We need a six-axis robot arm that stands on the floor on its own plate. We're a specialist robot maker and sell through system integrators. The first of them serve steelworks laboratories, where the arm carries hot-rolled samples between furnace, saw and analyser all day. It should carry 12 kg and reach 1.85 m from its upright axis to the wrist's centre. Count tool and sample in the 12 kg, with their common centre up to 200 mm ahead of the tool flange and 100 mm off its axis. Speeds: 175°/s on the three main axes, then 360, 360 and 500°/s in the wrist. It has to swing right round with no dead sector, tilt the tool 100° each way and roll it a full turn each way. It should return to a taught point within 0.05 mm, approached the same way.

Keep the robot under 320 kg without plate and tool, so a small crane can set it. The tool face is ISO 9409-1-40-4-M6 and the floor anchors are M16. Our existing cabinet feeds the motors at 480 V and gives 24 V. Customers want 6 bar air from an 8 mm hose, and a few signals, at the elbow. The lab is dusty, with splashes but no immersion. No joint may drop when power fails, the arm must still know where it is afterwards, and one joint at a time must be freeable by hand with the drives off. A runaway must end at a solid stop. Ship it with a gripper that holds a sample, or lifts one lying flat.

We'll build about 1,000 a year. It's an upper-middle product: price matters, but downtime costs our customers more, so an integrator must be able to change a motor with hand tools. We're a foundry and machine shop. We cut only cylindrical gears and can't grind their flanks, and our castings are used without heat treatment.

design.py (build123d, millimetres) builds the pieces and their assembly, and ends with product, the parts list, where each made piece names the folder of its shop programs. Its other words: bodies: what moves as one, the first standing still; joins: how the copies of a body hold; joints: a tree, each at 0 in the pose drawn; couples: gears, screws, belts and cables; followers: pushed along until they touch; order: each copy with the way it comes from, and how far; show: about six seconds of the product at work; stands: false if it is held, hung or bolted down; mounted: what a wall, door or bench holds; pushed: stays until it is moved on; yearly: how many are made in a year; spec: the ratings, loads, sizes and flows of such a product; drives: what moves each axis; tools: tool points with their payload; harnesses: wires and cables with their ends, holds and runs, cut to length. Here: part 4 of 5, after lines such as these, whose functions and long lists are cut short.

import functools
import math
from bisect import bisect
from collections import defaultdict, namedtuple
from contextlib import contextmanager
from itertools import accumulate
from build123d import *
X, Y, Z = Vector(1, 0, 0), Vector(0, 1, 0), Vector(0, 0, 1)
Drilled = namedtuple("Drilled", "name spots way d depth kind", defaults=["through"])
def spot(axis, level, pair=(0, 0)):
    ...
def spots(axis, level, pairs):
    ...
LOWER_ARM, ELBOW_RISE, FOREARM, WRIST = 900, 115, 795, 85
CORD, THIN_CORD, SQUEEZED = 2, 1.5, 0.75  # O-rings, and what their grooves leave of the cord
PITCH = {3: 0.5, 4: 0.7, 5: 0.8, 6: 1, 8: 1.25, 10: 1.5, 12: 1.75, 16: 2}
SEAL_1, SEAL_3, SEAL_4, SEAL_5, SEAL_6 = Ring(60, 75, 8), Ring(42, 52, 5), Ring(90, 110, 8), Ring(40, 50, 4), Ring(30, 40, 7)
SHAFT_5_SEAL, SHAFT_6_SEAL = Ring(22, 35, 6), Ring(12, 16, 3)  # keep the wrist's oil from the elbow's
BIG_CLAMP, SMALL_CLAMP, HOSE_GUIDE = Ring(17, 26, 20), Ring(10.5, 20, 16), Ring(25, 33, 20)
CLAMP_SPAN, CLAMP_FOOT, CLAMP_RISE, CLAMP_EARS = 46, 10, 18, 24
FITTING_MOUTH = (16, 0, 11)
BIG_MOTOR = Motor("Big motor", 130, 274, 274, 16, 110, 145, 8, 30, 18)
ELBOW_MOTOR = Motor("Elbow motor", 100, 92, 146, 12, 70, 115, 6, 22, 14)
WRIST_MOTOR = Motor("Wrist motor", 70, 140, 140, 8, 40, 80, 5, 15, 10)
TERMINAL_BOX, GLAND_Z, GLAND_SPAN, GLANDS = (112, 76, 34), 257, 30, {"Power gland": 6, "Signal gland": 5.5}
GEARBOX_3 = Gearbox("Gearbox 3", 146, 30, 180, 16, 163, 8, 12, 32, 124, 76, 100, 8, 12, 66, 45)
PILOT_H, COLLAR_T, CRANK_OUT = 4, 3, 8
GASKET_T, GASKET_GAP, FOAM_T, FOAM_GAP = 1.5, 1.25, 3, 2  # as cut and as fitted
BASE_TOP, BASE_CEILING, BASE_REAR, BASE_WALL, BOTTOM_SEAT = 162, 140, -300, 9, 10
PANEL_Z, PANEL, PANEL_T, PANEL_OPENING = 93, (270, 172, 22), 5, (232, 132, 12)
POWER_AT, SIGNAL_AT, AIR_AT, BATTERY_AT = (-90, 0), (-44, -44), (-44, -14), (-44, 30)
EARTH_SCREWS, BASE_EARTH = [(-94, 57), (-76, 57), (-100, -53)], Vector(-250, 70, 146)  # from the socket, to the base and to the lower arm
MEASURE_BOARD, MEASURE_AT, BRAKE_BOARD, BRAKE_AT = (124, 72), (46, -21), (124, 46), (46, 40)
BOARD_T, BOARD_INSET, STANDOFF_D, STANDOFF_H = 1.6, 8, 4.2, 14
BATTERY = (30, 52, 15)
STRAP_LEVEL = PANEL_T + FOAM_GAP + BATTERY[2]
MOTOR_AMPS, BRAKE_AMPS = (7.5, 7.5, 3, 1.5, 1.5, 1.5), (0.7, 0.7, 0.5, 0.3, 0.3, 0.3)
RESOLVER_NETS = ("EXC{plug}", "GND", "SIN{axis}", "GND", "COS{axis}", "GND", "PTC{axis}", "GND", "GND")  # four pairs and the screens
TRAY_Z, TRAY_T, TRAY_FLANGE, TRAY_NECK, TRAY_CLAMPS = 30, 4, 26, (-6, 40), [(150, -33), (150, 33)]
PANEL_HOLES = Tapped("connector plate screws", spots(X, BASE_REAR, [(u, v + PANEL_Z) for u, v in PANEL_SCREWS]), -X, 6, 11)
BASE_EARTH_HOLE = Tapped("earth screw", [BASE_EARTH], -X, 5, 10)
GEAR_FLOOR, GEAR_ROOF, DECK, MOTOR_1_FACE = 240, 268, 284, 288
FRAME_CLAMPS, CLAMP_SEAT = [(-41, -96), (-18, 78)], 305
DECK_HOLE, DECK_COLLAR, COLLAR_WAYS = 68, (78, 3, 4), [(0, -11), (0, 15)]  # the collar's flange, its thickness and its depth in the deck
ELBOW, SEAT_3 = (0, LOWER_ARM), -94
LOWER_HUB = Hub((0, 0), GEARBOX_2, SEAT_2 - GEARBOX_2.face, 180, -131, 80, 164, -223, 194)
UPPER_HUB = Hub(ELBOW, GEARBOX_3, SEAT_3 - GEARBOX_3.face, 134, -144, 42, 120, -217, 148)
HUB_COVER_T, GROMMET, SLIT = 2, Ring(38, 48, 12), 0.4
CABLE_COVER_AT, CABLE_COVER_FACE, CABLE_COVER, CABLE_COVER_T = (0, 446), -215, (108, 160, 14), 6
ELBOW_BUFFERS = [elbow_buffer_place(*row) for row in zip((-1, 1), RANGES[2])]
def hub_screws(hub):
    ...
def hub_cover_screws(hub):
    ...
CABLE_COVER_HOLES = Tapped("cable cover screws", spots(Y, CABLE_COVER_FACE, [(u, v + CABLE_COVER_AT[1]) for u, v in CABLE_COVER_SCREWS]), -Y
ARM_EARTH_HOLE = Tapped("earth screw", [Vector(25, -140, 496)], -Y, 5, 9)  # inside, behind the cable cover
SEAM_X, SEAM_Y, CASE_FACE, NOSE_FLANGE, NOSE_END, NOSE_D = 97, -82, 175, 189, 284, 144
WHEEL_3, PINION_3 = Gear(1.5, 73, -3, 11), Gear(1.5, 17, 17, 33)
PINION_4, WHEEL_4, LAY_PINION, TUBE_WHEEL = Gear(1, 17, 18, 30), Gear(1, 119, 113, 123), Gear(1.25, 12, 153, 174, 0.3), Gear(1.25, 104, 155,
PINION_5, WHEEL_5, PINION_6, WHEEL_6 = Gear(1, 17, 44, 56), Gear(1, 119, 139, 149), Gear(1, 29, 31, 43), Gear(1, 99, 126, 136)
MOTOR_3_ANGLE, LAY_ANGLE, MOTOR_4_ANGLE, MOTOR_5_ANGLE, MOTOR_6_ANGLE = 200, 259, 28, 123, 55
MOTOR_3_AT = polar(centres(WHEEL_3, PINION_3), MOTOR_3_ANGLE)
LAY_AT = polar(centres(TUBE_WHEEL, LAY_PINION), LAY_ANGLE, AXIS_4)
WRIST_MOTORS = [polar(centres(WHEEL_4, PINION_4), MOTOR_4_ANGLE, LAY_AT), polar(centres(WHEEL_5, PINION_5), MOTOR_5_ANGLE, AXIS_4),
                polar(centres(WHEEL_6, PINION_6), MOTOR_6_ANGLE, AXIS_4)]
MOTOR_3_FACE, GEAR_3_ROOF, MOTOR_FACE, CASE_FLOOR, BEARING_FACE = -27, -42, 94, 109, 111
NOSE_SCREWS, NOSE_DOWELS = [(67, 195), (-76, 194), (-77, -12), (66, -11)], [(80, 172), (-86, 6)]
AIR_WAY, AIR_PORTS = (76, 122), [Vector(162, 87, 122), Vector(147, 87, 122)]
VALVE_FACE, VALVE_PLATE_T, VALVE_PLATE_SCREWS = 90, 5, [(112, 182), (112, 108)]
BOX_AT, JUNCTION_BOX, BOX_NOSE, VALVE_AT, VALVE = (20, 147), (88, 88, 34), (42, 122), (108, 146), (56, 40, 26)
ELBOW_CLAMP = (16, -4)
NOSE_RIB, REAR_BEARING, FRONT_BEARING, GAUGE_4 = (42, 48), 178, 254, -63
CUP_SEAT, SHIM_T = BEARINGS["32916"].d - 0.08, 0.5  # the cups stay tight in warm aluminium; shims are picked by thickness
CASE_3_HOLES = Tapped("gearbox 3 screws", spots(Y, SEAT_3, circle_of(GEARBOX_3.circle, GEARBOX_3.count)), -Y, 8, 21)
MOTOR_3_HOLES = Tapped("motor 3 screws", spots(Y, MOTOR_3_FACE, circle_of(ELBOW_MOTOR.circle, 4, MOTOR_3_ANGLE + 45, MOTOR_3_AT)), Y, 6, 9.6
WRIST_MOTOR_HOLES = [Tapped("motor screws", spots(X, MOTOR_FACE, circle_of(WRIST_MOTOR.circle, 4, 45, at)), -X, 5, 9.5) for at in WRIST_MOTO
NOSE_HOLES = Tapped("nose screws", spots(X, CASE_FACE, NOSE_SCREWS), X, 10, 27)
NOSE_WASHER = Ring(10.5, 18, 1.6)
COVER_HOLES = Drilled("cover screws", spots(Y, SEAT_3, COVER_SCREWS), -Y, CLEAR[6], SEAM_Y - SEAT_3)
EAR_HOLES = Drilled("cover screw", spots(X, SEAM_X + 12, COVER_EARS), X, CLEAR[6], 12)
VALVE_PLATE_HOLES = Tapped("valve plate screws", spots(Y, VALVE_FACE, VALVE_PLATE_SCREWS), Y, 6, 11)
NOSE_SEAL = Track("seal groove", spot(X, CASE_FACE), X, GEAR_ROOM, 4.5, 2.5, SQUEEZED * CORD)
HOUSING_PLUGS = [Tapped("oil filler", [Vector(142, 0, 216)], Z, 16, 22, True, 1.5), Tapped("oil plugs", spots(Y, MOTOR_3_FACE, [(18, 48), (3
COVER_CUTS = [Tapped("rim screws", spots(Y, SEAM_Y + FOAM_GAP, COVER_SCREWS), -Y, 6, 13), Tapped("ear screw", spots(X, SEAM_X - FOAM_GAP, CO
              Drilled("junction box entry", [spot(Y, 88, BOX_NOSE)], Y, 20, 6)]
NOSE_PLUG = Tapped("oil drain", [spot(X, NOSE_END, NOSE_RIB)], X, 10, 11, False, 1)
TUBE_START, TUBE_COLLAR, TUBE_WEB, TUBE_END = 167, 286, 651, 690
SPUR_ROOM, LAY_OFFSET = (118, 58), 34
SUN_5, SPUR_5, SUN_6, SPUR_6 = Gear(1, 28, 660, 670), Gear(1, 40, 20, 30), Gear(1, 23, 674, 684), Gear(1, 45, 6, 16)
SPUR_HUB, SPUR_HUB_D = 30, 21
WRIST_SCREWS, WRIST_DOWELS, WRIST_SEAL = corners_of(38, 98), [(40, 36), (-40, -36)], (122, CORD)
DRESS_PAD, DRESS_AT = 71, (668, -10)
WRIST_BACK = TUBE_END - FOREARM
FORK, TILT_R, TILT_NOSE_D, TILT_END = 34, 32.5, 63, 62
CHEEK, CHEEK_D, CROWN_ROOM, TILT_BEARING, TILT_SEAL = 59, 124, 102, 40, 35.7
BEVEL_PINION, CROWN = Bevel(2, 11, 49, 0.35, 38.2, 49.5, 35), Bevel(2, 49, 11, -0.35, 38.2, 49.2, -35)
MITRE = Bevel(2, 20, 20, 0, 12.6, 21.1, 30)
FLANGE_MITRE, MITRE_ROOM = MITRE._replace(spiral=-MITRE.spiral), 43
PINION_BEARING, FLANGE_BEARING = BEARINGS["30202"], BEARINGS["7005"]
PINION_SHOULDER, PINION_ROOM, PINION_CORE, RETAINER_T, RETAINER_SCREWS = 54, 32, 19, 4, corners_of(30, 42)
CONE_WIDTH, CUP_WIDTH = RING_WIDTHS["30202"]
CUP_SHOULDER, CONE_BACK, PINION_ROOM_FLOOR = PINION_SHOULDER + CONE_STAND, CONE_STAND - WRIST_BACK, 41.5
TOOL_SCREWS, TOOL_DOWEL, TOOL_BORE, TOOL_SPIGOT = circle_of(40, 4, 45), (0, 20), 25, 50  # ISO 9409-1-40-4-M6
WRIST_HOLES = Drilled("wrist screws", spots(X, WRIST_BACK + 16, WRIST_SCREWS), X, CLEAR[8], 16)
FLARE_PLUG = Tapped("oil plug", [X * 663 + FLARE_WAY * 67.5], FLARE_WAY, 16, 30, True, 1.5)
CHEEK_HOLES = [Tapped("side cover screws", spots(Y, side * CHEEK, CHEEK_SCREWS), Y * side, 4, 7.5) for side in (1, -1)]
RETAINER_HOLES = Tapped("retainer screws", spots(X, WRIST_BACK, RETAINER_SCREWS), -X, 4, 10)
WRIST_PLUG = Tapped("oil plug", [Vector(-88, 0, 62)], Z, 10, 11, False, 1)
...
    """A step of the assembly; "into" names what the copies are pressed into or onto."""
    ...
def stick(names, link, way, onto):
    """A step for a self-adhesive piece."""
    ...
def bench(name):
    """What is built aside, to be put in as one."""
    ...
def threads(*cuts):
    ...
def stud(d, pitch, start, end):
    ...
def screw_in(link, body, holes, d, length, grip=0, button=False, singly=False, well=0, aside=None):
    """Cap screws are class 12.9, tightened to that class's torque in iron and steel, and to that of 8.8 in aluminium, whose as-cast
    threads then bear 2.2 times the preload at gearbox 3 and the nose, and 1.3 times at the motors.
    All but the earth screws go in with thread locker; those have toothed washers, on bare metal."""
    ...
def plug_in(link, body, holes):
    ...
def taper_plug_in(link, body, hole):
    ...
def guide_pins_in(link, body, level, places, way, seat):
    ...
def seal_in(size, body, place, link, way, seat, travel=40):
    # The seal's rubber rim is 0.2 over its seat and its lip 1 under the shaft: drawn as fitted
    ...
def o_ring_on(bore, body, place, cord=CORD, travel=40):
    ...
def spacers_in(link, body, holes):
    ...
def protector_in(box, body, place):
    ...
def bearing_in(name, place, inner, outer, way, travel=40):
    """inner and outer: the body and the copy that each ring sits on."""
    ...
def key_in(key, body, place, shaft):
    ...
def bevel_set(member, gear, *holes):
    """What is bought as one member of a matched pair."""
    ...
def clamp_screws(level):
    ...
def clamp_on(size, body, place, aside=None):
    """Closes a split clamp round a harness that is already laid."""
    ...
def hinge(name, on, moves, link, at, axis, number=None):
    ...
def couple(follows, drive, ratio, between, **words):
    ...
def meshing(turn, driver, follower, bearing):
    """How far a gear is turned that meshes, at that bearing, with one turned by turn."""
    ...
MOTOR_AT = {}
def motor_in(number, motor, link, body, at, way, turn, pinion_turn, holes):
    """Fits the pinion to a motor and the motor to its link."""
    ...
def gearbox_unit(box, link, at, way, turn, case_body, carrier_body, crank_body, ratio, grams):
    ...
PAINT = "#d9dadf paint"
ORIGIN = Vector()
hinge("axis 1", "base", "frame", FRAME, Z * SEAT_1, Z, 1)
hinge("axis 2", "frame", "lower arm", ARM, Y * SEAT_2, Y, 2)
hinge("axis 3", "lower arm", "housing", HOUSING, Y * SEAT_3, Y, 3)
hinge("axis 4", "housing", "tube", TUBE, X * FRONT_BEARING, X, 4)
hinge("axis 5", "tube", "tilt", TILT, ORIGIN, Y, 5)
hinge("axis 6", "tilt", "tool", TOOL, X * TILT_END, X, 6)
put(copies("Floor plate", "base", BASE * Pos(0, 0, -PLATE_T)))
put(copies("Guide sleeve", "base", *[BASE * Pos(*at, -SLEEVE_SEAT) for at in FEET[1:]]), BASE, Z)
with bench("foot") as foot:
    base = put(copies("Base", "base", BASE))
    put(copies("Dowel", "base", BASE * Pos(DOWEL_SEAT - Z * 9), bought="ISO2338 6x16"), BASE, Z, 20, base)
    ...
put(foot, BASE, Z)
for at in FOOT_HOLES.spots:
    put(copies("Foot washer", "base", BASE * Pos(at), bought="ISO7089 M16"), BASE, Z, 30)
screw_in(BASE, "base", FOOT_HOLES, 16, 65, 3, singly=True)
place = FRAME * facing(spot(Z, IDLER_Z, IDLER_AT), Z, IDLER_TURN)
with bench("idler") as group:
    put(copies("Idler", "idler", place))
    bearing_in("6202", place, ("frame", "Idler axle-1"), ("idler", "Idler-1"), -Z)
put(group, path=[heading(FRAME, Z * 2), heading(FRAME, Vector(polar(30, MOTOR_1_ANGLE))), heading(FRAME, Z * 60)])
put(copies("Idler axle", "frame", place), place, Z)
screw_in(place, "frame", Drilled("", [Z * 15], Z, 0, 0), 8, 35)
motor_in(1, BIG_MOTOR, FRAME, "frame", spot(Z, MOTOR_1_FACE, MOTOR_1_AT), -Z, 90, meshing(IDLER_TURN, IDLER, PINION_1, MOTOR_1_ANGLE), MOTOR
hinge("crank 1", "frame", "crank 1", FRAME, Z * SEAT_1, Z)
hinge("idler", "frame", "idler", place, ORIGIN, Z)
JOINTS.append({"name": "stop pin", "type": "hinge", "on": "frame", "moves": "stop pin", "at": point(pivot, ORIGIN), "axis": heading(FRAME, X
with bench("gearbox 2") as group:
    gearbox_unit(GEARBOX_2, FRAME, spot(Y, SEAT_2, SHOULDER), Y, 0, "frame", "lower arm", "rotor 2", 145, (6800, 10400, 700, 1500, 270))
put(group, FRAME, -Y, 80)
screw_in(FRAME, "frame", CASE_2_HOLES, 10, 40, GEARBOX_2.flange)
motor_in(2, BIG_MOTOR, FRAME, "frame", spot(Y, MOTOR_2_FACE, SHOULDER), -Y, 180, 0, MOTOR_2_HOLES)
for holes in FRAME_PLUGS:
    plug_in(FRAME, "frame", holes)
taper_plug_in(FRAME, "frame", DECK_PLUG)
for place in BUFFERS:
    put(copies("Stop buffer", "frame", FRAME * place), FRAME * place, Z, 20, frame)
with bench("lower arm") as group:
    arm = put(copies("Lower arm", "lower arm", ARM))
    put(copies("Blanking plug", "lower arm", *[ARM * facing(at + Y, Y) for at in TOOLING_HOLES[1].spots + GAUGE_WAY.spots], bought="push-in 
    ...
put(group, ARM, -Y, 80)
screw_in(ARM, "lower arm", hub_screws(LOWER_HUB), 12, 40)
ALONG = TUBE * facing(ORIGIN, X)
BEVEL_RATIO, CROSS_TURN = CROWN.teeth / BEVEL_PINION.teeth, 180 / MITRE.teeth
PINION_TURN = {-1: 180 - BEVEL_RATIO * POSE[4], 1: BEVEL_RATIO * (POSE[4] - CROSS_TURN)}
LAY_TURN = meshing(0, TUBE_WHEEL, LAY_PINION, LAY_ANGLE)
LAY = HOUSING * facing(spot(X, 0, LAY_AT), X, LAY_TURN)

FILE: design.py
with bench("upper arm") as upper_arm:
    housing = put(copies("Elbow housing", "housing", HOUSING))
    for place in ELBOW_BUFFERS:
        put(copies("Elbow buffer", "housing", HOUSING * place), HOUSING * place, Z, 20, housing)
    for holes in HOUSING_PLUGS:
        plug_in(HOUSING, "housing", holes)
    bearing_in("6000", ALONG * Pos(0, 0, BEARING_FACE - 8), ("shaft 6", "Shaft 6-1"), ("housing", housing[0]), Z, 80)
    with bench("layshaft") as group:
        shaft = put(copies("Layshaft", "layshaft", LAY))
        key_in(LAY_KEY, "layshaft", LAY, shaft)
        put(copies("Wheel 4", "layshaft", LAY), LAY, -Z, 30, shaft)
        bearing_in("6000", LAY * Pos(0, 0, BEARING_FACE - 8), ("layshaft", shaft[0]), ("housing", housing[0]), -Z)
    put(group, HOUSING, X, 90)
    put(copies("Nose ring", "housing", HOUSING * facing(X * (CASE_FACE - NOSE_SEAL.depth / 2), X), bought="O-ring 214x2", material="rubber NBR", finish="black rubber"), HOUSING, X, 30)
    with bench("tubular shaft unit") as group:
        nose = put(copies("Nose", "housing", HOUSING))
        guide_pins_in(HOUSING, "housing", CASE_FACE, NOSE_DOWELS, -X, nose)
        bearing_in("6000", LAY * Pos(0, 0, CASE_FACE), ("layshaft", shaft[0]), ("housing", nose[0]), -Z)
        bearing_in("32916", ALONG * Pos(0, 0, FRONT_BEARING), ("tube", "Tube-1"), ("housing", nose[0]), Z)
        seal_in(SEAL_4, "housing", TUBE * facing(X * (NOSE_END - 1), -X), TUBE, X, nose)
        # A sleeve through the nose backs the front cone while the tube is pressed in.
        tube = put(copies("Tube", "tube", TUBE), TUBE, X, 130)
        bearing_in("32916", ALONG * Pos(0, 0, REAR_BEARING), ("tube", tube[0]), ("housing", nose[0]), -Z)
        put(copies("Preload shim", "tube", ALONG * Pos(0, 0, REAR_BEARING - SHIM_T), bought=f"shim ring 80x89x{SHIM_T}", material="steel", finish="steel"), TUBE, -X, 30)
        seal_in(SHAFT_5_SEAL, "tube", TUBE * facing(X * (TUBE_START + 19), -X), TUBE, -X, tube)
        bearing_in("6004", ALONG * Pos(0, 0, TUBE_START), ("shaft 5", "Shaft 5-1"), ("tube", tube[0]), -Z)
        put(copies("Tube wheel", "tube", ALONG), TUBE, -X)
        screw_in(ALONG, "tube", TUBE_WHEEL_HOLES, 6, 20)
        shaft = put(copies("Shaft 5", "shaft 5", ALONG), TUBE, X, 570)
        seal_in(SHAFT_5_SEAL, "tube", TUBE * facing(X * (TUBE_WEB - 19), X), TUBE, X, tube, 70)
        bearing_in("6004", ALONG * Pos(0, 0, TUBE_WEB - 12), ("shaft 5", shaft[0]), ("tube", tube[0]), Z, 60)
        put(copies("Shaft pinion 5", "shaft 5", ALONG * Rot(0, 0, meshing(PINION_TURN[-1], SPUR_5, SUN_5, 0))), TUBE, X, 60, shaft)
        key_in(KEY_5, "shaft 5", ALONG, shaft)
        put(copies("Wheel 5", "shaft 5", ALONG), TUBE, -X, 50, shaft)
        with bench("shaft 6") as inner_shaft:
            rod = put(copies("Shaft 6", "shaft 6", ALONG))
            put(copies("Shaft pinion 6", "shaft 6", ALONG * Rot(0, 0, meshing(PINION_TURN[1], SPUR_6, SUN_6, 180))), TUBE, X, 40, rod)
        put(inner_shaft, TUBE, X, 600)
        seal_in(SHAFT_6_SEAL, "shaft 5", TUBE * facing(X * (WHEEL_5.start + 3.5), -X), TUBE, -X, shaft, 50)
        key_in(KEY_6, "shaft 6", ALONG, rod)
        # Both gears of shaft 6 are warmed and slid up to their shoulders.
        put(copies("Wheel 6", "shaft 6", ALONG), TUBE, -X, 50, rod)
    put(group, HOUSING, X, 90)
    put(copies("Nose washer", "housing", *[HOUSING * facing(at, X) for at in spots(X, NOSE_FLANGE, NOSE_SCREWS)], bought="hardened washer ISO 7092 M10", material="steel",
               finish="zinc steel"), HOUSING, X, 20)
    screw_in(HOUSING, "housing", NOSE_HOLES, 10, 40, NOSE_FLANGE - CASE_FACE + NOSE_WASHER.width)
    FITTING = {"bought": "push-in swivel elbow M8x1 for 8 mm tube", "material": "brass", "finish": "nickel", "threads": stud(8, 1, 0, -6)}
    AIR_INLET = HOUSING * facing(spot(X, SEAM_X, AIR_WAY), -X, 180)
    put(copies("Elbow fitting", "housing", AIR_INLET, **FITTING), HOUSING, -X, 30)
    turns = meshing(LAY_TURN, WHEEL_4, PINION_4, MOTOR_4_ANGLE), meshing(0, WHEEL_5, PINION_5, MOTOR_5_ANGLE), meshing(0, WHEEL_6, PINION_6, MOTOR_6_ANGLE)
    for number, at, turn, holes in zip((4, 5, 6), WRIST_MOTORS, turns, WRIST_MOTOR_HOLES):
        motor_in(number, WRIST_MOTOR, HOUSING, "housing", spot(X, MOTOR_FACE, at), X, 0, turn, holes)
    seal_in(SEAL_3, "housing", HOUSING * facing(Y * (GEAR_3_ROOF + SEAL_3.width + 1), -Y), HOUSING, -Y, housing, 80)
    with bench("gearbox 3") as group:
        gearbox_unit(GEARBOX_3, HOUSING, Y * SEAT_3, Y, 0, "housing", "lower arm", "crank 3", 35, (2900, 3100, 700, 550, 200))
    put(group, HOUSING, -Y, 80)
    screw_in(HOUSING, "housing", CASE_3_HOLES, 8, 35, GEARBOX_3.flange)
    protector_in(GEARBOX_3, "lower arm", HOUSING * facing(Y * (UPPER_HUB.face - PILOT_H - COLLAR_T), Y))
    motor_in(3, ELBOW_MOTOR, HOUSING, "housing", spot(Y, MOTOR_3_FACE, MOTOR_3_AT), -Y, MOTOR_3_ANGLE, meshing(0, WHEEL_3, PINION_3, MOTOR_3_ANGLE), MOTOR_3_HOLES)
    plug_in(HOUSING, "housing", NOSE_PLUG)
put(upper_arm, ARM, Y, 60)
screw_in(ARM, "lower arm", hub_screws(UPPER_HUB), 8, 30)
hinge("crank 3", "housing", "crank 3", HOUSING, Y * SEAT_3, Y)
hinge("layshaft", "housing", "layshaft", HOUSING, spot(X, CASE_FACE, LAY_AT), X)
couple("crank 3", "axis 3", -35, ["Gearbox 3 crank-1", "Gearbox 3 carrier-1"], unit=True)
couple("rotor 3", "crank 3", -WHEEL_3.teeth / PINION_3.teeth, ["Pinion 3-1", "Centre wheel 3-1"])
couple("layshaft", "axis 4", -TUBE_WHEEL.teeth / LAY_PINION.teeth, ["Layshaft-1", "Tube wheel-1"])
couple("rotor 4", "layshaft", -WHEEL_4.teeth / PINION_4.teeth, ["Pinion 4-1", "Wheel 4-1"])

# ---------------------------------------------------------------- the wrist
NOSE_AXIS, FLANGE_AXIS, LEFT, RIGHT = TILT * facing(ORIGIN, X), TOOL * facing(ORIGIN, X), TILT * facing(ORIGIN, Y), TILT * facing(ORIGIN, -Y)
CROSS = TILT * facing(ORIGIN, Y, CROSS_TURN)
PINION_AT = {side: FORK_AT * facing(Y * side * LAY_OFFSET, -X, turn) for side, turn in PINION_TURN.items()}
with bench("wrist") as wrist:
    fork = put(copies("Wrist housing", "tube", FORK_AT))
    for number, side in ((5, -1), (6, 1)):
        moving, place = f"bevel pinion {number}", PINION_AT[side]
        with bench(moving) as group:
            shaft = put(copies("Bevel pinion", moving, place, **bevel_set("pinion shaft", BEVEL_PINION, PINION_THREAD)))
            put(copies("Pinion shim", moving, place * Pos(0, 0, PINION_SHOULDER - PINION_SHIM.width), bought="shim washer DIN 988 {}x{}x{}".format(*PINION_SHIM),
                       material="steel", finish="steel"), place, Z, 100)
            bearing_in("30202", place * Pos(0, 0, PINION_SHOULDER), (moving, shaft[0]), ("tube", fork[0]), Z, 100)
            put(copies("Pinion sleeve", moving, place * Pos(0, 0, PINION_SHOULDER + CONE_WIDTH)), place, Z, 90)
            put(copies("Pinion spacer", "tube", place * Pos(0, 0, CUP_SHOULDER + CUP_WIDTH)), place, Z, 90)
            bearing_in("30202", place * facing(Z * CONE_BACK, -Z), (moving, shaft[0]), ("tube", fork[0]), -Z, 60)
            key_in(SPUR_KEY, moving, place, shaft)
        put(group, FORK_AT, -X, 80)
        hinge(moving, "tube", moving, FORK_AT, spot(X, WRIST_BACK, (side * LAY_OFFSET, 0)), X)
        hinge(f"shaft {number}", "tube", f"shaft {number}", TUBE, X * TUBE_WEB, X)
    bearing_in("6800", ALONG * Pos(0, 0, TUBE_END), ("shaft 6", "Shaft 6-1"), ("tube", fork[0]), -Z, 50)
    put(copies("Bearing retainer", "tube", ALONG * Pos(0, 0, TUBE_END - RETAINER_T)), TUBE, -X, 50)
    screw_in(FORK_AT, "tube", RETAINER_HOLES, 4, 12, RETAINER_T, True)
    for piece, moving, place in (("Wrist spur", "bevel pinion 5", PINION_AT[-1]), ("Large wrist spur", "bevel pinion 6", PINION_AT[1])):
        put(copies(piece, moving, place * Pos(0, 0, -WRIST_BACK)), place, Z, 50)
        put(copies("Spur washer", moving, place * Pos(0, 0, SPUR_HUB - WRIST_BACK), bought="large washer DIN 440 M5", material="steel", finish="steel"), place, Z, 20)
        screw_in(place, moving, PINION_THREAD, 5, 12, SPUR_HUB - WRIST_BACK - PINION_END + SPUR_WASHER.width)
    tilt = put(copies("Tilt body", "tilt", TILT), TILT, X, 110)
    with bench("cross shaft") as group:
        trunnion = put(copies("Hollow trunnion", "tilt", LEFT))
        bearing_in("NKIA5902", LEFT * Pos(0, 0, 23), ("cross shaft", "Mitre gear-1"), ("tilt", trunnion[0]), -Z)
        put(copies("Crown shim", "cross shaft", LEFT * Pos(0, 0, 22), bought="shim washer DIN 988 15x19x1", material="steel", finish="steel"), LEFT, -Z, 20)
        shaft = put(copies("Mitre gear", "cross shaft", CROSS, **bevel_set("right-hand gear", MITRE, MITRE_THREAD)), LEFT, -Z, 50)
        put(copies("Cross shaft spacer", "cross shaft", LEFT * Pos(0, 0, 41), bought="spacer ring 15x19x4", material="steel", finish="steel"), LEFT, Z, 30)
        bearing_in("6902", LEFT * Pos(0, 0, 45), ("cross shaft", shaft[0]), ("tilt", trunnion[0]), Z)
    put(group, LEFT, Z)
    JOINS.append([trunnion[0], tilt[0], "press"])
    put(copies("Trunnion screw", "tilt", TILT * facing(TRUNNION_LOCK.spots[0] + Z * 2.3, -Z), bought="set screw with dog point, DIN 915 M5x10", material="steel",
               finish="blackened steel", threads=stud(5, PITCH[5], 0, -7.5)), TILT, -Z, 20)
    for side, trunnion in ((RIGHT, "Drive trunnion-1"), (LEFT, "Hollow trunnion-1")):
        seal_in(SEAL_5, "tube", side * Pos(0, 0, TILT_SEAL), side, Z, fork)
        bearing_in("71808", side * Pos(0, 0, TILT_BEARING), ("tilt", trunnion), ("tube", fork[0]), Z)
    with bench("drive trunnion") as group:
        put(copies("Drive trunnion", "tilt", RIGHT), into=tilt)
        put(copies("Tilt shim", "tilt", RIGHT * Pos(0, 0, NUT_SEAT), bought=f"shim ring 40x43.5x{SHIM_T}", material="steel", finish="steel"), RIGHT, -Z, 30)
        o_ring_on(37.5, "tilt", RIGHT * facing(Z * 29, -Z), THIN_CORD)
    put(group, RIGHT, Z)
    put(copies("Backlash shim", "tilt", RIGHT * Pos(0, 0, CROWN_SEAT - SHIM_T), bought=f"shim washer DIN 988 35x45x{SHIM_T}", material="steel", finish="steel"), RIGHT, Z, 20)
    put(copies("Crown wheel", "tilt", RIGHT * Pos(0, 0, LAY_OFFSET), **bevel_set("wheel", CROWN)), RIGHT, Z)
    screw_in(RIGHT * Pos(0, 0, LAY_OFFSET), "tilt", CROWN_WHEEL_HOLES, 5, 40)
    put(copies("Lock nut", "tilt", LEFT), LEFT, Z, 20)
    put(copies("Nut screw", "tilt", LEFT * facing(NUT_LOCK.spots[0] - X * 1.05, X), bought="set screw with brass tip M3x8", material="steel", finish="blackened steel",
               threads=stud(3, PITCH[3], 0, -7)), LEFT, X, 10)
    put(copies("Crown shim", "cross shaft", LEFT * Pos(0, 0, CROWN_SEAT - 1)), LEFT, Z, 20)
    key_in(CROWN_KEY, "cross shaft", CROSS, shaft)
    # This crown wheel is warmed and slid on.
    put(copies("Crown wheel", "cross shaft", CROSS * Pos(0, 0, LAY_OFFSET)), LEFT, Z, 40, shaft)
    put(copies("Crown washer", "cross shaft", LEFT * Pos(0, 0, CROWN_BACK), bought="large washer ISO 7093 M6", material="steel", finish="steel"), LEFT, Z, 20)
    screw_in(LEFT, "cross shaft", MITRE_THREAD, 6, 12, CROWN_BACK - MITRE_END + 1.6, True)
    with bench("flange unit") as group:
        flange = put(copies("Tool flange", "tool", FLANGE_AXIS))
        with bench("nose cap") as cap:
            seal_in(SEAL_6, "tilt", TILT * facing(X * 71, -X), TILT, X, put(copies("Nose cap", "tilt", NOSE_AXIS)))
            o_ring_on(FLANGE_BEARING.d, "tilt", TILT * facing(X * (TILT_END - 1), -X), THIN_CORD)
        put(cap, TILT, -X)
        bearing_in("7005", NOSE_AXIS * Pos(0, 0, FLANGE_BEARINGS[1]), ("tool", flange[0]), ("tilt", tilt[0]), -Z, 50)
        put(copies("Flange sleeve", "tool", FLANGE_AXIS), TILT, -X)
        put(copies("Flange spacer", "tilt", NOSE_AXIS), TILT, -X)
        bearing_in("7005", NOSE_AXIS * Pos(0, 0, FLANGE_BEARINGS[0]), ("tool", flange[0]), ("tilt", tilt[0]), -Z)
        o_ring_on(FLANGE_KEY.shaft - 2 * CORD, "tool", TOOL * facing(X * (MITRE_END + FLANGE_FLOOR) / 2, -X))
        with bench("flange gear") as gear:
            shaft = put(copies("Flange mitre gear", "tool", FLANGE_AXIS, **bevel_set("left-hand gear", FLANGE_MITRE, MITRE_THREAD)))
            put(copies("Mitre shim", "tool", FLANGE_AXIS * Pos(0, 0, 22), bought="support washer 15x29x2", material="steel", finish="steel"), TILT, X, 45)
            key_in(FLANGE_KEY, "tool", FLANGE_AXIS, shaft)
        put(gear, TILT, -X, 50)
        screw_in(FLANGE_AXIS, "tool", CENTRE_SCREW, 6, 25, well=13)
    # The unit is turned a little as it goes in, so that the spiral teeth slide into mesh.
    put(group, TILT, X, 70, lead=-260, at=point(TILT, ORIGIN))
    screw_in(TILT, "tilt", CAP_HOLES, 3, 10, 4)
    for holes in CHEEK_HOLES:
        o_ring_on(CROWN_ROOM + 2, "tube", FORK_AT * facing(holes.way * (CHEEK - 1.3), holes.way), THIN_CORD)
        put(copies("Side cover", "tube", FORK_AT * facing(holes.way * CHEEK, holes.way)), FORK_AT, holes.way, 30)
        screw_in(FORK_AT, "tube", holes, 4, 8, 3, True)
    plug_in(FORK_AT, "tube", WRIST_PLUG)
    for at in spots(X, WRIST_BACK + 0.6, WRIST_SCREWS):
        o_ring_on(9.5, "tube", FORK_AT * facing(at, -X), THIN_CORD)
guide_pins_in(TUBE, "tube", TUBE_END, WRIST_DOWELS, X, tube)
taper_plug_in(TUBE, "tube", FLARE_PLUG)
o_ring_on(WRIST_SEAL[0], "tube", ALONG * Pos(0, 0, TUBE_END - 0.75))
put(wrist, TUBE, X)
screw_in(FORK_AT, "tube", WRIST_HOLES, 8, 30, singly=True, well=40)
hinge("cross shaft", "tilt", "cross shaft", TILT, Y * TILT_BEARING, Y)
# The wrist is coupled: motors 5 and 6 also turn with axis 4, and motor 6 with axis 5, which the controller allows for.
couple("cross shaft", "axis 6", -1, ["Mitre gear-1", "Flange mitre gear-1"])
couple("bevel pinion 5", "axis 5", -BEVEL_RATIO, ["Bevel pinion-1", "Crown wheel-1"])
couple("bevel pinion 6", "cross shaft", BEVEL_RATIO, ["Bevel pinion-2", "Crown wheel-2"])
for number, piece, spur, sun, wheel, pinion in ((5, "Wrist spur-1", SPUR_5, SUN_5, WHEEL_5, PINION_5), (6, "Large wrist spur-1", SPUR_6, SUN_6, WHEEL_6, PINION_6)):
    couple(f"shaft {number}", f"bevel pinion {number}", -spur.teeth / sun.teeth, [f"Shaft pinion {number}-1", piece])
    couple(f"rotor {number}", f"shaft {number}", -wheel.teeth / pinion.teeth, [f"Pinion {number}-1", f"Wheel {number}-1"])

# ---------------------------------------------------------------- clamps, sockets, boards and covers
BASE_BOND, ARM_BOND = screw_in(BASE, "base", BASE_EARTH_HOLE, 5, 6, 0, True), screw_in(ARM, "lower arm", ARM_EARTH_HOLE, 5, 6, 0, True)
# Each gland seals on the sleeve of its branch.
for number in (1, 2):
    place = MOTOR_AT[number][1]
    for (piece, bore), at in zip(GLANDS.items(), BIG_MOTOR_THREADS[1].spots):
        put(copies(piece, "frame", place * facing(at, X), bought=f"cable gland M16x1.5 for {bore} mm", material="brass", finish=PAINT, threads=stud(16, 1.5, 0, -8)), place, X, 20)
# Both harnesses are laid here; collar, grommets, clamps and covers close round them.
put(copies("Deck collar", "frame", FRAME * facing(Z * (DECK + DECK_COLLAR[1]), -Z, 180)), FRAME, Z, 15, frame)
put(copies("Elbow grommet", "lower arm", ARM * facing(spot(Y, UPPER_HUB.face - PILOT_H, ELBOW), Y), bought="slit rubber grommet 30x37", material="rubber NBR",
           finish="black rubber"), ARM, -Y, 30, ["Protector 3-1"])
ELBOW_HOLD = clamp_on(BIG_CLAMP, "housing", HOUSING * facing(spot(X, MOTOR_FACE, ELBOW_CLAMP), -X, 180), heading(HOUSING, Y * 150))

FRAME_HOLDS = [clamp_on(size, "frame", FRAME * facing(spot(Z, CLAMP_SEAT, at), Z, 180 * (at[1] < 0))) for size, at in zip((BIG_CLAMP, SMALL_CLAMP), FRAME_CLAMPS)]
place = ARM * facing(spot(Y, CABLE_COVER_FACE, CABLE_COVER_AT), -Y)
with bench("cable cover") as group:
    put(copies("Cable cover", "lower arm", place))
    ARM_HOLD = clamp_on(BIG_CLAMP, "lower arm", place * facing(ORIGIN, -Z, 180))
put(group, ARM, -Y)
screw_in(ARM, "lower arm", CABLE_COVER_HOLES, 6, 12, CABLE_COVER_T, True)
place = ARM * facing(Y * LOWER_HUB.cover_face, -Y)
put(copies("Grommet", "lower arm", place, bought="slit rubber grommet 38x48", material="rubber NBR", finish="black rubber"), ARM, -Y, 30)
for half in (place, place * Rot(0, 0, 180)):
    put(copies("Shoulder cover", "lower arm", half), half, X, 40)
screw_in(ARM, "lower arm", hub_cover_screws(LOWER_HUB), 5, 10, HUB_COVER_T, True)

PANEL_AT = BASE * facing(spot(X, BASE_REAR - GASKET_GAP - PANEL_T, (0, PANEL_Z)), X)
MEASURE_PLACE, BRAKE_PLACE = (PANEL_AT * Pos(*at, STANDOFF_H) for at in (MEASURE_AT, BRAKE_AT))
put(copies("Base gasket", "base", PANEL_AT * Pos(0, 0, PANEL_T)), BASE, -X)
with bench("connector plate") as group:
    panel = put(copies("Connector plate", "base", PANEL_AT))
    put(copies("Board standoff", "base", *[PANEL_AT * Pos(*at) for at in BOARD_POSTS], bought=f"STANDOFF M3x{STANDOFF_H}"), PANEL_AT, -Z, 20, panel)
    put(copies("Battery standoff", "base", *[PANEL_AT * Pos(*at) for at in about(BATTERY_AT, STRAP_POSTS)], bought=f"STANDOFF M3x{STRAP_LEVEL}"), PANEL_AT, -Z, 25, panel)
    put(copies("Power socket", "base", PANEL_AT * Pos(*POWER_AT), bought="heavy-duty modular panel socket, 500 V 16 A", material="aluminium", finish="dark grey paint", grams=220)
        + copies("Signal socket", "base", PANEL_AT * Pos(*SIGNAL_AT), bought="M23 flange socket, 12 pins, with headers behind", material="brass", finish="nickel", grams=60,
                 threads=stud(23, 1, -10, -20)), PANEL_AT, -Z, 30)
    screw_in(PANEL_AT, "base", SOCKET_HOLES, 4, 8, 4, True)
    put(copies("Air inlet", "base", PANEL_AT * Pos(*AIR_AT), bought="push-in bulkhead union M12x1 for 8 mm tube", material="brass", finish="nickel", threads=stud(12, 1, 0, 14)), PANEL_AT, -Z, 30)
    EARTH = screw_in(PANEL_AT, "base", EARTH_HOLES, 5, 6, 0, True)
    place = BASE * Pos(BASE_REAR - GASKET_GAP, 0, TRAY_Z)
    put(copies("Harness tray", "base", place), BASE, X, 30)
    screw_in(place, "base", TRAY_HOLES[0], 5, 10, PANEL_T, True)
    BASE_HOLDS = [clamp_on(size, "base", place * facing(spot(Z, TRAY_T, at), Z, -90)) for size, at in zip((BIG_CLAMP, SMALL_CLAMP), TRAY_CLAMPS)]
    put(copies("Measurement board", "base", MEASURE_PLACE) + copies("Brake board", "base", BRAKE_PLACE), PANEL_AT, Z, 30)
    screw_in(PANEL_AT, "base", Drilled("", spots(Z, STANDOFF_H, BOARD_POSTS), Z, 0, 0), 3, 8, BOARD_T)
    stick(copies("Button membrane", "base", PANEL_AT * Pos(*BRAKE_AT, -0.5)), PANEL_AT, -Z, panel)
    stick(copies("Battery pad", "base", PANEL_AT * Pos(*BATTERY_AT, PANEL_T)), PANEL_AT, Z, panel)
    put(copies("Battery", "base", PANEL_AT * Pos(*BATTERY_AT, PANEL_T + FOAM_GAP), bought="primary lithium battery pack 3.6 V 5.2 Ah in a hard case, with fuse and lead", material="ABS",
               finish="blue plastic", grams=40), PANEL_AT, Z, 30)
    put(copies("Battery strap", "base", PANEL_AT * Pos(*BATTERY_AT, STRAP_LEVEL)), PANEL_AT, Z, 30)
    screw_in(PANEL_AT, "base", Drilled("", spots(Z, STRAP_LEVEL, about(BATTERY_AT, STRAP_POSTS)), Z, 0, 0), 3, 8, 2)
put(group, BASE, -X, 170)
screw_in(BASE, "base", PANEL_HOLES, 6, 16, GASKET_GAP + PANEL_T, True)
put(copies("Power plug", "base", PANEL_AT * Pos(*POWER_AT), bought="heavy-duty hood plug with top entry, 500 V 16 A", material="aluminium", finish="black paint", grams=300),
    PANEL_AT, -Z, 30, ["Power socket-1"])
put(copies("Signal plug", "base", PANEL_AT * Pos(*SIGNAL_AT), bought="M23 cable plug, 12 pins", material="brass", finish="black plastic", grams=110,
           threads=[{"male": False, "d": 23, "pitch": 1, "from": [0, 0, -10], "to": [0, 0, -20]}]), PANEL_AT, -Z, 30)
for number in (1, 2):
    place = MOTOR_AT[number][1] * facing(Z * -BIG_MOTOR.length, -Z)
    put(copies("Motor gasket", "frame", place), place, Z, 30)
    put(copies("Motor cover", "frame", place * Pos(0, 0, GASKET_GAP)), place, Z, 30)
    screw_in(place, "frame", LID_CUTS[-1], 5, 20, GASKET_GAP, singly=True, well=6)
put(copies("Elbow cover", "lower arm", ARM * facing(spot(Y, UPPER_HUB.cover_face, ELBOW), -Y)), ARM, -Y)
screw_in(ARM, "lower arm", hub_cover_screws(UPPER_HUB), 5, 10, HUB_COVER_T, True)
with bench("housing cover") as group:
    cover = put(copies("Housing cover", "housing", HOUSING))
    stick(copies("Side gasket", "housing", HOUSING * facing(Y * (SEAM_Y + FOAM_GAP), -Y)), HOUSING, -Y, cover)
    stick(copies("Front gasket", "housing", HOUSING * facing(X * (SEAM_X - FOAM_GAP), X)), HOUSING, X, cover)
    stick(copies("Box gasket", "housing", HOUSING * facing(COVER_CUTS[-1].spots[0], Y)), HOUSING, Y, cover)
    for holes in COVER_CUTS[:2]:
        spacers_in(HOUSING, "housing", holes)
put(group, HOUSING, Y, 220)
screw_in(HOUSING, "housing", COVER_HOLES, 6, 25, 0, True)
screw_in(HOUSING, "housing", EAR_HOLES, 6, 25, 0, True)

# ---------------------------------------------------------------- valve plate and gripper
VALVE_PLACE = HOUSING * facing(Y * (VALVE_FACE + VALVE_PLATE_T), -Y)
AIR_OUTLETS = [HOUSING * facing(at, Y, 80) for at in AIR_PORTS]
put(copies("Elbow fitting", "housing", *AIR_OUTLETS), HOUSING, Y, 30)
put(copies("Valve plate", "housing", VALVE_PLACE), HOUSING, Y, 30)
screw_in(HOUSING, "housing", VALVE_PLATE_HOLES, 6, 12, VALVE_PLATE_T, True)
put(copies("Junction box", "housing", VALVE_PLACE * Pos(*BOX_AT), bought="sensor and valve junction box 24 V, IP67", material="ABS", finish="#b4b49c plastic", grams=160)
    + copies("Valve", "housing", VALVE_PLACE * Pos(*VALVE_AT), bought="5/2 solenoid valve 24 V 1 W on a sub-base with a through way", material="aluminium", finish="#e4e0e0 paint", grams=120), HOUSING, Y, 30)
screw_in(VALVE_PLACE, "housing", FITTING_HOLES[0], 4, 8, 4, True)
screw_in(VALVE_PLACE, "housing", FITTING_HOLES[1], 4, 30, VALVE[2])
place = TUBE * facing(spot(Y, DRESS_PAD, DRESS_AT), Y, 90)
put(copies("Hose guide", "tube", place, bought="smooth-bore hose guide 25", material="PA6", finish="grey plastic"), place, Z, 30)
screw_in(place, "tube", clamp_screws(CLAMP_FOOT), 6, 16)
put(copies("Dowel", "tool", FLANGE_AXIS * Pos(*TOOL_DOWEL, WRIST - 7)), TOOL, X, 20, flange)
put(copies("Adapter", "tool", FLANGE_AXIS), TOOL, X, 30)
screw_in(FLANGE_AXIS, "tool", TOOL_FLANGE_CUTS[0], 6, 20, 10)
GRIPPER_UNIT = {"bought": "parallel gripper: pneumatic cylinder of bore 40, jaws on a rack and pinion", "material": "aluminium"}
JAWS = {"left jaw": TOOL, "right jaw": TOOL * Rot(180, 0, 0)}
put(copies("Gripper body", "tool", TOOL, **GRIPPER_UNIT, finish="#eeeef2 paint", grams=1100, threads=threads(*GRIPPER_THREADS))
    + [copies("Gripper jaw", jaw, place, **GRIPPER_UNIT, finish="blackened steel", grams=260, threads=threads(JAW_THREADS))[0] for jaw, place in JAWS.items()], TOOL, X, 30)
screw_in(TOOL, "tool", GRIPPER_THREADS[0], 5, 16, 7, singly=True)
for jaw, place in JAWS.items():
    put(copies("Finger", jaw, place * facing(Y * JAW_FACE, Y)), place, Y, 30)
    screw_in(place, jaw, JAW_THREADS, 8, 25, FINGER_T)
    JOINTS.append({"name": jaw, "type": "slide", "on": "tool", "moves": jaw, "at": point(TOOL, X * GRIPPER_FRONT), "axis": heading(place, Y), "range": [0, JAW_STROKE]})
couple("right jaw", "left jaw", 1, ["Gripper jaw-2", "Gripper jaw-1"], unit=True)
CUP_PLACE = TOOL * facing(Vector(CUP_X, JAW_FACE + FINGER_T / 2, -11), -Z)
holder = put(copies("Cup holder", "left jaw", CUP_PLACE, bought="suction cup holder M6 with side port", material="brass", finish="brass", grams=90, threads=stud(6, 1, 0, -10)), CUP_PLACE, Z, 20)
put(copies("Suction cup", "left jaw", CUP_PLACE, bought="bellows suction cup 30 mm", material="rubber NBR", finish="black rubber"), CUP_PLACE, Z, 20, holder)
EJECTOR_PLACE = TOOL * Pos(0, 0, GRIPPER[1] / 2)
put(copies("Ejector plate", "tool", EJECTOR_PLACE), TOOL, Z, 30)
screw_in(TOOL, "tool", GRIPPER_THREADS[1], 5, 12, EJECTOR_PLATE[2], True)
put(copies("Ejector", "tool", EJECTOR_PLACE * Pos(0, 0, EJECTOR_PLATE[2]), bought="vacuum ejector with 24 V 1 W valve, vacuum switch and silencer", material="aluminium",
           finish="#b8b0c0 paint", grams=110), TOOL, Z, 30)
screw_in(EJECTOR_PLACE, "tool", EJECTOR_HOLES, 4, 35, EJECTOR[2])
GRIPPER_PORTS = [TOOL * facing(at, Y, 270) for at in GRIPPER_THREADS[2].spots]
put(copies("Elbow fitting", "tool", *GRIPPER_PORTS), TOOL, Y, 30)
TOOL_HOLD = clamp_on(BIG_CLAMP, "tool", TOOL * facing(sum(GRIPPER_THREADS[3].spots, ORIGIN) / 2, Y, 180))


# ================================================================ wiring
# The controller stands in its own cabinet, with the six drives, the contactors and the stop buttons that cut them.
# Rails: three phases of 480 V a motor (7.5, 7.5, 3 and three times 1.5 A) and 24 V 3 A for the brakes, through the power socket;
# 24 V 0.5 A for the measurement board and the valves, through the signal socket; 5 V and 3.3 V made on that board; 3.6 V from the battery.
# Each motor has four cores from the power socket, a brake pair from the brake board, and two screened star quads from the measurement board,
# one for sine and cosine, one for excitation and thermistor; their screens share a pin. Motors 1 and 2 are in the shoulder harness, 3 to 6 in the arm harness.
# Cores and thin-walled pairs and quads lie loose and greased in a braid, without a common jacket. The stiffest of them bear 770 degrees of twist a metre;
# axis 1 gives them 692 at most on the 260 that lie along it, and axis 3 gives 600 on 220. The air hose slides in the braid and twists over its whole free length.
# The valves and the vacuum switch hang on five user cores of the arm harness, through the junction box.
# At full speed motor 1 turns 4490 rpm against 380 V of its own. The cabinet fuses every rail, and the battery has its own fuse.
# The connector plate is the earth point, with a lead each to base and lower arm; the motors' earth cores earth frame and elbow housing.
# Both harnesses lie in a loop round the inside of the skirt, which shares the turn of axis 1 and pays out when the connector plate is drawn.
ROBOT_WIRE, THIN_CABLE_D = "flex PTFE 600 V", 2.6


def via(link, *places):
    return [point(link, at) for at in places]


def breakout(link, at, along):
    return {"at": point(link, at), "along": heading(link, Vector(along).normalized())}


def terminal(on, by, link, at, out, row=None, **words):
    return {**({"on": on} if on else {}), "by": by, "at": point(link, at), "out": heading(link, out), **({"row": heading(link, row)} if row else {}), **words}


def power_module(by, v):
    return terminal("Power socket-1", by, PANEL_AT, (POWER_AT[0], POWER_AT[1] + v, 12), Z, X)


def signal_module(by, u):
    return terminal("Signal socket-1", by, PANEL_AT, (SIGNAL_AT[0] + u, SIGNAL_AT[1], 12), Z, Y)


def panel_earth(k, out):
    return terminal(EARTH[k], "ring M5", PANEL_AT, (*EARTH_SCREWS[k], PANEL_T), out, Z)


def collar_hold(k):
    return {"by": "Deck collar-1", "after": "Deck collar-1", **breakout(FRAME, (*COLLAR_WAYS[k], DECK), Z)}


def thin_cable(kind, start, end, rows):
    return {"kind": f"{kind} FEP robot cable", "d": THIN_CABLE_D, "from": start, "to": end, "cores": rows}


def motor_wiring(axes, size):
    """Ends, single cores and thin cables of some motors."""
    ends, wires, cables = {}, [], []
    for k, n in enumerate(axes):
        motor, place, (case, _) = MOTOR_AT[n]
        mouths, out = motor_sockets(motor)
        for name, by, mouth in zip((f"m{n}", f"r{n}"), ("Mini-Fit 2x3", "Micro-Fit 2x5"), mouths):
            ends[name] = terminal(case, by, place, mouth, out, Y if motor is BIG_MOTOR else X, keyed="axis number on a sleeve, and the length of the branch", fitted_in_place=motor is BIG_MOTOR)
        plug, first = (n + 1) // 2, len(RESOLVER_NETS) * (k % 2)
        ends[f"resolvers {plug}"] = {"board": "Measurement board-1", "ref": f"J{2 + plug}"}
        for pin, (net, colour) in enumerate(zip((f"U{n}", f"V{n}", f"W{n}", "PE"), ("brown", "black", "grey", "green-yellow")), 1):
            wires.append([net, f"power.{4 * k + pin}", f"m{n}.{pin}", f"{size} mm2 {ROBOT_WIRE} {colour}", MOTOR_AMPS[n - 1] * (net != "PE")])
        brake = [[net, str(2 * k + pin), str(4 + pin), colour, BRAKE_AMPS[n - 1]] for pin, (net, colour) in enumerate(((f"BRAKE{n}", "red"), ("GND", "blue")), 1)]
        cables.append(thin_cable("2x0.34 twisted-pair", "brakes", f"m{n}", brake))
        signals = [[net.format(axis=n, plug=plug), str(first + pin), str(pin), colour, 0.02]
                   for pin, (net, colour) in enumerate(zip(RESOLVER_NETS, ("white", "brown", "green", "yellow", "grey", "pink", "blue", "red", "black")), 1)]
        cables += [thin_cable("4x0.08 spiral-screened star-quad", f"resolvers {plug}", f"r{n}", quad) for quad in (signals[:2] + signals[6:], signals[2:6])]
    return ends, wires, cables


def cores(*rows):
    return [[net, str(pin), str(pin), colour, amps] for pin, (net, colour, amps) in enumerate(rows, 1)]


def hose(start, end, d=8, colour="blue"):
    return {"kind": f"{colour} PU hose {d}x{5 * d / 8:g}", "d": d, "from": start, "to": end}


ends, wires, cables = motor_wiring((1, 2), 1)
SHOULDER_HARNESS = {
    "name": "Shoulder", "after": "Signal gland-2", "wires": wires, "cables": cables,
    "ends": {**ends, "power": power_module("Mini-Fit 2x4", 4), "brakes": {"board": "Brake board-1", "ref": "J2"}},
    "holds": {"base": BASE_HOLDS[1], "collar": collar_hold(1), "frame": FRAME_HOLDS[1],
              **{f"{piece} {n}": {"by": f"{piece}-{n}", **breakout(MOTOR_AT[n][1], at + X * 8, X)} for n in (1, 2) for piece, at in zip(GLANDS, BIG_MOTOR_THREADS[1].spots)}},
    "runs": [{"via": ["power", 330, *via(BASE, (-255, -65, 100), (-232, 5, 80)), "base"], "cover": "grey braid"},
             ["brakes", 165, *via(BASE, (-215, 48, 72)), "base"], ["resolvers 1", 155, "base"],
             {"via": ["base", 660, *via(BASE, (-84, 62, 46), (-24, 116, 32), (44, 116, 22), (88, 72, 18), (72, 28, 17), (28, 17, 26), (2, 15, 84)), *via(FRAME, (-11, 9, 205)), "collar"],
              "cover": "grey braid"},
             ["collar", 86, "frame"],
             *({"via": ["frame", length, *via(FRAME, *lead), hold], "cover": "white sleeve"} for hold, length, *lead in (
                 ("Power gland 1", 345, (-24, 128, 335), (-60, 128, 400), (-112, 125, 460), (-136, 112, 530)),
                 ("Signal gland 1", 360, (-38, 128, 335), (-74, 128, 400), (-138, 125, 460), (-164, 112, 530)),
                 ("Power gland 2", 375, (-55, 130, 288), (-88, 178, 300), (-42, 222, 372), (20, 242, 420)),
                 ("Signal gland 2", 390, (-55, 130, 296), (-88, 178, 310), (-42, 222, 386), (20, 242, 446)))),
             *(run for n in (1, 2) for run in ([f"Power gland {n}", 81, f"m{n}"], [f"Signal gland {n}", 84, f"r{n}"]))]}

ends, wires, cables = motor_wiring((3, 4, 5, 6), 0.75)
USER_CORES = [("USER_24V", "brown", 0.05), ("VACUUM", "white", 0.05), ("USER_0V", "blue", 0.15), ("HELD", "black", 0.01), ("GRIP", "grey", 0.05)]
ARM_HARNESS = {
    "name": "Arm", "after": "Signal gland-2", "cables": [*cables, thin_cable("5x0.14", "user", "box", cores(*USER_CORES)), hose("air", "elbow air")],
    "wires": [*wires, ["PE", "earth.1", "arm earth.1", f"1.5 mm2 {ROBOT_WIRE} green-yellow"]],
    "ends": {**ends, "power": power_module("Mini-Fit 2x8", -18), "brakes": {"board": "Brake board-1", "ref": "J3"},
             "earth": panel_earth(2, X), "arm earth": terminal(ARM_BOND[0], "ring M5", ARM, ARM_EARTH_HOLE.spots[0], Z, -Y),
             "air": terminal("Air inlet-1", "fitting", PANEL_AT, (*AIR_AT, 14), Z), "elbow air": terminal("Elbow fitting-1", "fitting", AIR_INLET, FITTING_MOUTH, X),
             "user": signal_module("JST PH 5", -5), "box": terminal("Junction box-1", "M8 5", VALVE_PLACE, (*BOX_NOSE, 14), Z)},
    "holds": {"base": BASE_HOLDS[0], "collar": collar_hold(0), "frame": FRAME_HOLDS[0], "arm": ARM_HOLD, "elbow": ELBOW_HOLD,
              "motors": breakout(HOUSING, (-10, -24, 104), -X)},
    "runs": [*([end, length, "base"] for end, length in (("power", 155), ("brakes", 165), ("resolvers 2", 165), ("resolvers 3", 155), ("air", 145), ("user", 145), ("earth", 180))),
             {"via": ["base", 900, *via(BASE, (-88, -68, 48), (-34, -156, 42), (72, -154, 40), (152, -76, 38), (136, -2, 36), (50, -8, 22), (2, -11, 86)), *via(FRAME, (9, -6, 205)), "collar"],
              "cover": "grey braid"},
             {"via": ["collar", 126, *via(FRAME, (-22, -42, 327)), "frame"], "cover": "grey braid"},
             ["arm", 175, *via(ARM, (16, -188, 520), (25, -165, 548)), "arm earth"],
             {"via": ["frame", 930, *via(FRAME, (-36, -200, 303), (2, -288, 325), (66, -328, 374), (128, -300, 426)), *via(ARM, (0, -228, 0), (0, -172, 56), (0, -172, 250)), "arm"],
              "cover": "grey braid"},
             {"via": ["arm", 910, *via(ARM, (0, -180, 680), (0, -186, 848), (0, -136, LOWER_ARM)),
                      *via(HOUSING, (0, -30, 0), (10, 30, -2), (22, 80, -18), (44, 90, -62), (68, 44, -78), (76, 16, -40)), "elbow"], "cover": "grey braid"},
             ["elbow", 170, *via(HOUSING, (66, -8, 55), (40, -18, 94)), "motors"],
             ["elbow", 180, *via(HOUSING, (85, -4, 60), (86, 0, 104), (86, 32, 122)), "elbow air"],
             ["elbow", 175, *via(HOUSING, (58, 2, 60), (46, 0, 105), (42, 26, 122)), "box"],
             *(["motors", length, *via(HOUSING, lead), f"{plug}{n}"] for n, lead, *lengths in (
                 (3, (-80, -14, 84), 140, 130), (4, (-104, 8, 90), 190, 190), (5, (-102, -36, 138), 175, 185), (6, (-106, 6, 138), 190, 190)) for plug, length in zip("mr", lengths))]}

PANEL_HARNESSES = [
    {"name": "Brake feed", "after": "Battery strap-1", "ends": {"socket": power_module("Mini-Fit 2x3", 24), "board": {"board": "Brake board-1", "ref": "J1"}, "earth": panel_earth(0, -X)},
     "runs": [["socket", 110, *via(PANEL_AT, (-52, 36, 48)), "board"], ["socket", 80, *via(PANEL_AT, (-102, 42, 40)), "earth"]],
     "wires": [["+24V", "socket.1", "board.1", "AWG18 red", 2.8], ["RELEASE", "socket.2", "board.2", "AWG18 orange", 2.8], ["GND", "socket.3", "board.3", "AWG18 blue", 2.8],
               ["WATCH", "socket.4", "board.4", "AWG20 white", 0.01], ["PE", "socket.6", "earth.1", "AWG16 green-yellow"]]},
    {"name": "Base earth", "after": "Signal gland-2", "ends": {"plate": panel_earth(1, X), "base": terminal(BASE_BOND[0], "ring M5", BASE, BASE_EARTH, -Y, -X)},
     "runs": [["plate", 260, *via(BASE, (-280, -50, 158), (-240, -80, 156), (-208, -50, 154), (-225, 5, 150)), "base"]], "wires": [["PE", "plate.1", "base.1", "AWG16 green-yellow"]]},
    {"name": "Link", "after": "Battery strap-1", "ends": {"socket": signal_module("JST PH 4", 5), "board": {"board": "Measurement board-1", "ref": "J1"}},
     "runs": [{"via": ["socket", 70, "board"], "cover": "twisted"}],
     "wires": [[net, f"socket.{pin}", f"board.{pin}", f"AWG24 {colour}", 0.1] for pin, (net, colour) in enumerate((("+24V", "red"), ("GND", "blue"), ("LINK_A", "white"), ("LINK_B", "green")), 1)]},
    {"name": "Battery lead", "after": "Battery strap-1", "runs": [["cell", 60, *via(PANEL_AT, (-20, 4, 32)), "board"]],
     "ends": {"cell": terminal("Battery-1", "lead", PANEL_AT, (BATTERY_AT[0] + BATTERY[0] / 2, BATTERY_AT[1] - 18, 13), X, Y, pitch=2), "board": {"board": "Measurement board-1", "ref": "J2"}},
     "wires": [["VBAT", "cell.1", "board.1", "AWG26 red", 0.01], ["GND", "cell.2", "board.2", "AWG26 black", 0.01]]}]


def valve_port(u, side):
    return terminal("Valve-1", "fitting", VALVE_PLACE * Pos(*VALVE_AT), (u, side * (VALVE[1] / 2 + 6), -12), Y * side)


# The cell's hose pack hangs outside the arm, only tied, and would kink at the gripper near the ends of axis 6.
# While it is on, the cell's program keeps that axis within 150 degrees each way; 400 is the bare robot's range.
# It slides through a guide on the forearm, so that its two loops share their slack
EJECTOR_TOP = EJECTOR_PLACE * Pos(EJECTOR_X, 0, EJECTOR_PLATE[2])
TOOL_HARNESSES = [
    # One feed goes to the gripper's valve; the other passes through its sub-base to the ejector, which has a valve of its own.
    {"name": "Ejector feed", "ends": {"outlet": terminal("Elbow fitting-2", "fitting", AIR_OUTLETS[0], FITTING_MOUTH, X), "valve": valve_port(-10, 1)},
     "runs": [["outlet", 240, *via(HOUSING, (186, 106, 200), (146, 106, 250), (102, 106, 214)), "valve"]], "cables": [hose("outlet", "valve")]},
    {"name": "Valve feed", "ends": {"outlet": terminal("Elbow fitting-3", "fitting", AIR_OUTLETS[1], FITTING_MOUTH, X), "valve": valve_port(4, 1)},
     "runs": [["outlet", 205, *via(HOUSING, (174, 112, 196), (146, 116, 238), (114, 112, 210)), "valve"]], "cables": [hose("outlet", "valve")]},
    {"name": "Valve lead", "ends": {"box": terminal("Junction box-1", "lead", VALVE_PLACE * Pos(*BOX_AT), (30, JUNCTION_BOX[1] / 2 - 0.4, -12), Y, X, pitch=1.5),
                                    "coil": terminal("Valve-1", "lead", VALVE_PLACE * Pos(*VALVE_AT), (-18, VALVE[1] / 2, -12), Y, X, pitch=1.5)},
     "runs": [["box", 84, "coil"]], "cables": [{"kind": "2x0.25 cable", "d": 3.8, "from": "box", "to": "coil", "cores": cores(USER_CORES[4], USER_CORES[2])}]},
    {"name": "Hose pack",
     "ends": {"open": valve_port(20, -1), "shut": valve_port(4, -1), "supply": valve_port(-10, -1),
              "box": terminal("Junction box-1", "M8 4", VALVE_PLACE * Pos(*BOX_AT), (JUNCTION_BOX[0] / 2 - 0.9, -33, -26), X),
              **{name: terminal(f"Elbow fitting-{k}", "fitting", place, FITTING_MOUTH, X) for name, k, place in zip(("port a", "port b"), (4, 5), GRIPPER_PORTS)},
              "jet": terminal("Ejector-1", "fitting", EJECTOR_TOP, (-4, EJECTOR[1] / 2, 8), Y), "switch": terminal("Ejector-1", "lead", EJECTOR_TOP, (-8, EJECTOR[1] / 2, 20), Y, X, pitch=1.3)},
     "holds": {"gather": {"tie": "Valve plate-1", **breakout(HOUSING, (139, 104, 42), (0.4, 0, -1))}, "gripper": TOOL_HOLD},
     "runs": [["open", 79, "gather"], ["shut", 83, "gather"], ["supply", 90, "gather"], ["box", 95, "gather"],
              {"via": ["gather", 1460, *via(TUBE, (235, 165, -150), (330, 240, -200), (423, 240, -205), (483, 165, -173), (548, 90, -102), (609, 92, -15),
                                            spot(Y, DRESS_PAD + CLAMP_RISE, DRESS_AT), (745, 150, -24), (800, 180, -66), (880, 170, -84), (926, 72, -36)), "gripper"], "cover": "ties"},
              ["gripper", 50, "port a"], ["gripper", 50, "port b"], ["gripper", 125, "jet"], ["gripper", 140, "switch"]],
     "cables": [hose("open", "port a"), hose("shut", "port b"), hose("supply", "jet", 6, "grey"), {"kind": "grey 4x0.25 robot cable", "d": 5.2, "from": "box", "to": "switch", "cores": cores(*USER_CORES[:4])}]},
    {"name": "Vacuum line", "ends": {"ejector": terminal("Ejector-1", "fitting", EJECTOR_TOP, (EJECTOR[0] / 2, 6, 10), X), "cup": terminal("Cup holder-1", "fitting", TOOL, (CUP_X, JAW_FACE + FINGER_T / 2 + 13, -42), Y)},
     "runs": [["ejector", 235, *via(TOOL, (240, 36, 30), (310, 56, 0), (356, 70, -34)), "cup"]], "cables": [hose("ejector", "cup", 4, "black")]}]

FLOOR_CABLES = [
    {"name": "Power cable", "ends": {"plug": terminal("Power socket-1", "heavy-duty", PANEL_AT * Pos(*POWER_AT), Z * -100, -Z, drawn="Power plug-1"),
                                     "cabinet": terminal(None, "open", BASE, (-620, 140, -8), -Y)},
     "runs": [["plug", 385, *via(BASE, (-500, -84, 52), (-580, -30, 0)), "cabinet"]], "cables": [{"kind": "robot power cable", "d": 20, "from": "plug", "to": "cabinet"}]},
    {"name": "Signal cable", "ends": {"plug": terminal("Signal socket-1", "M23", PANEL_AT * Pos(*SIGNAL_AT), Z * -72, -Z, drawn="Signal plug-1"),
                                      "cabinet": terminal(None, "open", BASE, (-470, 140, -14), -Y)},
     "runs": [["plug", 250, "cabinet"]], "cables": [{"kind": "screened signal cable", "d": 9, "from": "plug", "to": "cabinet", "amps": 0.5}]}]
HARNESSES = [SHOULDER_HARNESS, ARM_HARNESS, *PANEL_HARNESSES, *TOOL_HARNESSES, *FLOOR_CABLES]

# ================================================================ the product
IRON, CAST_ALLOY, GEAR_STEEL, SHAFT_STEEL = "ductile iron", "aluminium A356", "case-hardening steel 16MnCr5", "alloy steel 42CrMo4"
MADE = [(IRON, PAINT, ["Base", "Frame", "Lower arm", "Tube", "Wrist housing"]),
        (IRON, "#303034 paint", ["Tilt body"]),
        (CAST_ALLOY, PAINT, ["Elbow housing", "Nose", "Housing cover", "Motor cover"]),
        (GEAR_STEEL, "steel", ["Centre wheel 1", "Centre wheel 3", "Idler", *(f"Pinion {k}" for k in range(1, 7)), "Layshaft", "Wheel 4", "Wheel 5", "Wheel 6", "Tube wheel",
                               "Shaft pinion 5", "Shaft pinion 6", "Wrist spur", "Large wrist spur"]),
        (SHAFT_STEEL, "steel", ["Shaft 5", "Shaft 6", "Idler axle", "Drive trunnion", "Hollow trunnion", "Lock nut"]),
        (SHAFT_STEEL, "blackened steel", ["Stop pin", "Tool flange", "Nose cap", "Guide sleeve"]),
        ("steel C45", "steel", ["Protector 1", "Protector 3", "Pinion sleeve", "Pinion spacer", "Flange spacer", "Flange sleeve"]),
        ("mild steel S235", PAINT, ["Floor plate", "Bottom plate", "Connector plate", "Cable cover", "Shoulder cover", "Elbow cover"]),
        ("mild steel S235", "zinc steel", ["Stop buffer", "Stop bracket", "Battery strap", "Bearing retainer", "Harness tray", "Elbow buffer"]),
        ("aluminium 6061-T6", PAINT, ["Side cover"]),
        ("aluminium 6061-T6", "aluminium", ["Valve plate", "Ejector plate"]),
        ("aluminium 6061-T6", "#222226 anodised aluminium", ["Adapter", "Finger"]),
        ("rubber NBR", "black rubber", ["Base gasket", "Elbow damper"]),
        ("rubber NBR", "#c4c4c8 rubber", ["Shoulder damper", "Motor gasket", "Deck collar"]),
        ("foam", "grey rubber", ["Side gasket", "Front gasket", "Box gasket", "Battery pad"]),
        ("silicone", "black rubber", ["Button membrane"]),
        ("FR4", "green plastic", ["Measurement board", "Brake board"])]
THREADED = {"Hollow trunnion": {"threads": stud(*NUT_THREAD)}, "Lock nut": {"threads": [{**stud(*NUT_THREAD)[0], "male": False}]}}
DRIVES = [(700, 1500, 175), (1290, 2800, 175), (400, 800, 175), (60, 120, 360), (50, 70, 360), (17, 30, 500)]  # rated and peak N m, degrees a second
PAYLOAD = 12


def placed(name, piece):
    return [place * piece for place in PLACES[name]]


if __name__ == "__main__":
    assembly = Compound(children=[
        *placed("Floor plate", make_floor_plate()),  # Floor plate
        *placed("Guide sleeve", make_guide_sleeve()),  # Guide sleeve
        *placed("Base", make_base()),  # Base
        *placed("Frame", make_frame()),  # Frame
        *placed("Centre wheel 1", make_centre_wheel_1()),  # Centre wheel 1
        *placed("Protector 1", make_protector_1()),  # Protector 1
        *placed("Stop pin", make_stop_pin()),  # Stop pin
        *placed("Stop buffer", make_stop_buffer()),  # Stop buffer
        *placed("Stop bracket", make_stop_bracket()),  # Stop bracket
        *placed("Bottom plate", make_bottom_plate()),  # Bottom plate
        *placed("Idler", make_idler()),  # Idler
        *placed("Idler axle", make_idler_axle()),  # Idler axle
        *placed("Pinion 1", make_pinion_1()),  # Pinion 1
        *placed("Pinion 2", make_pinion_2()),  # Pinion 2
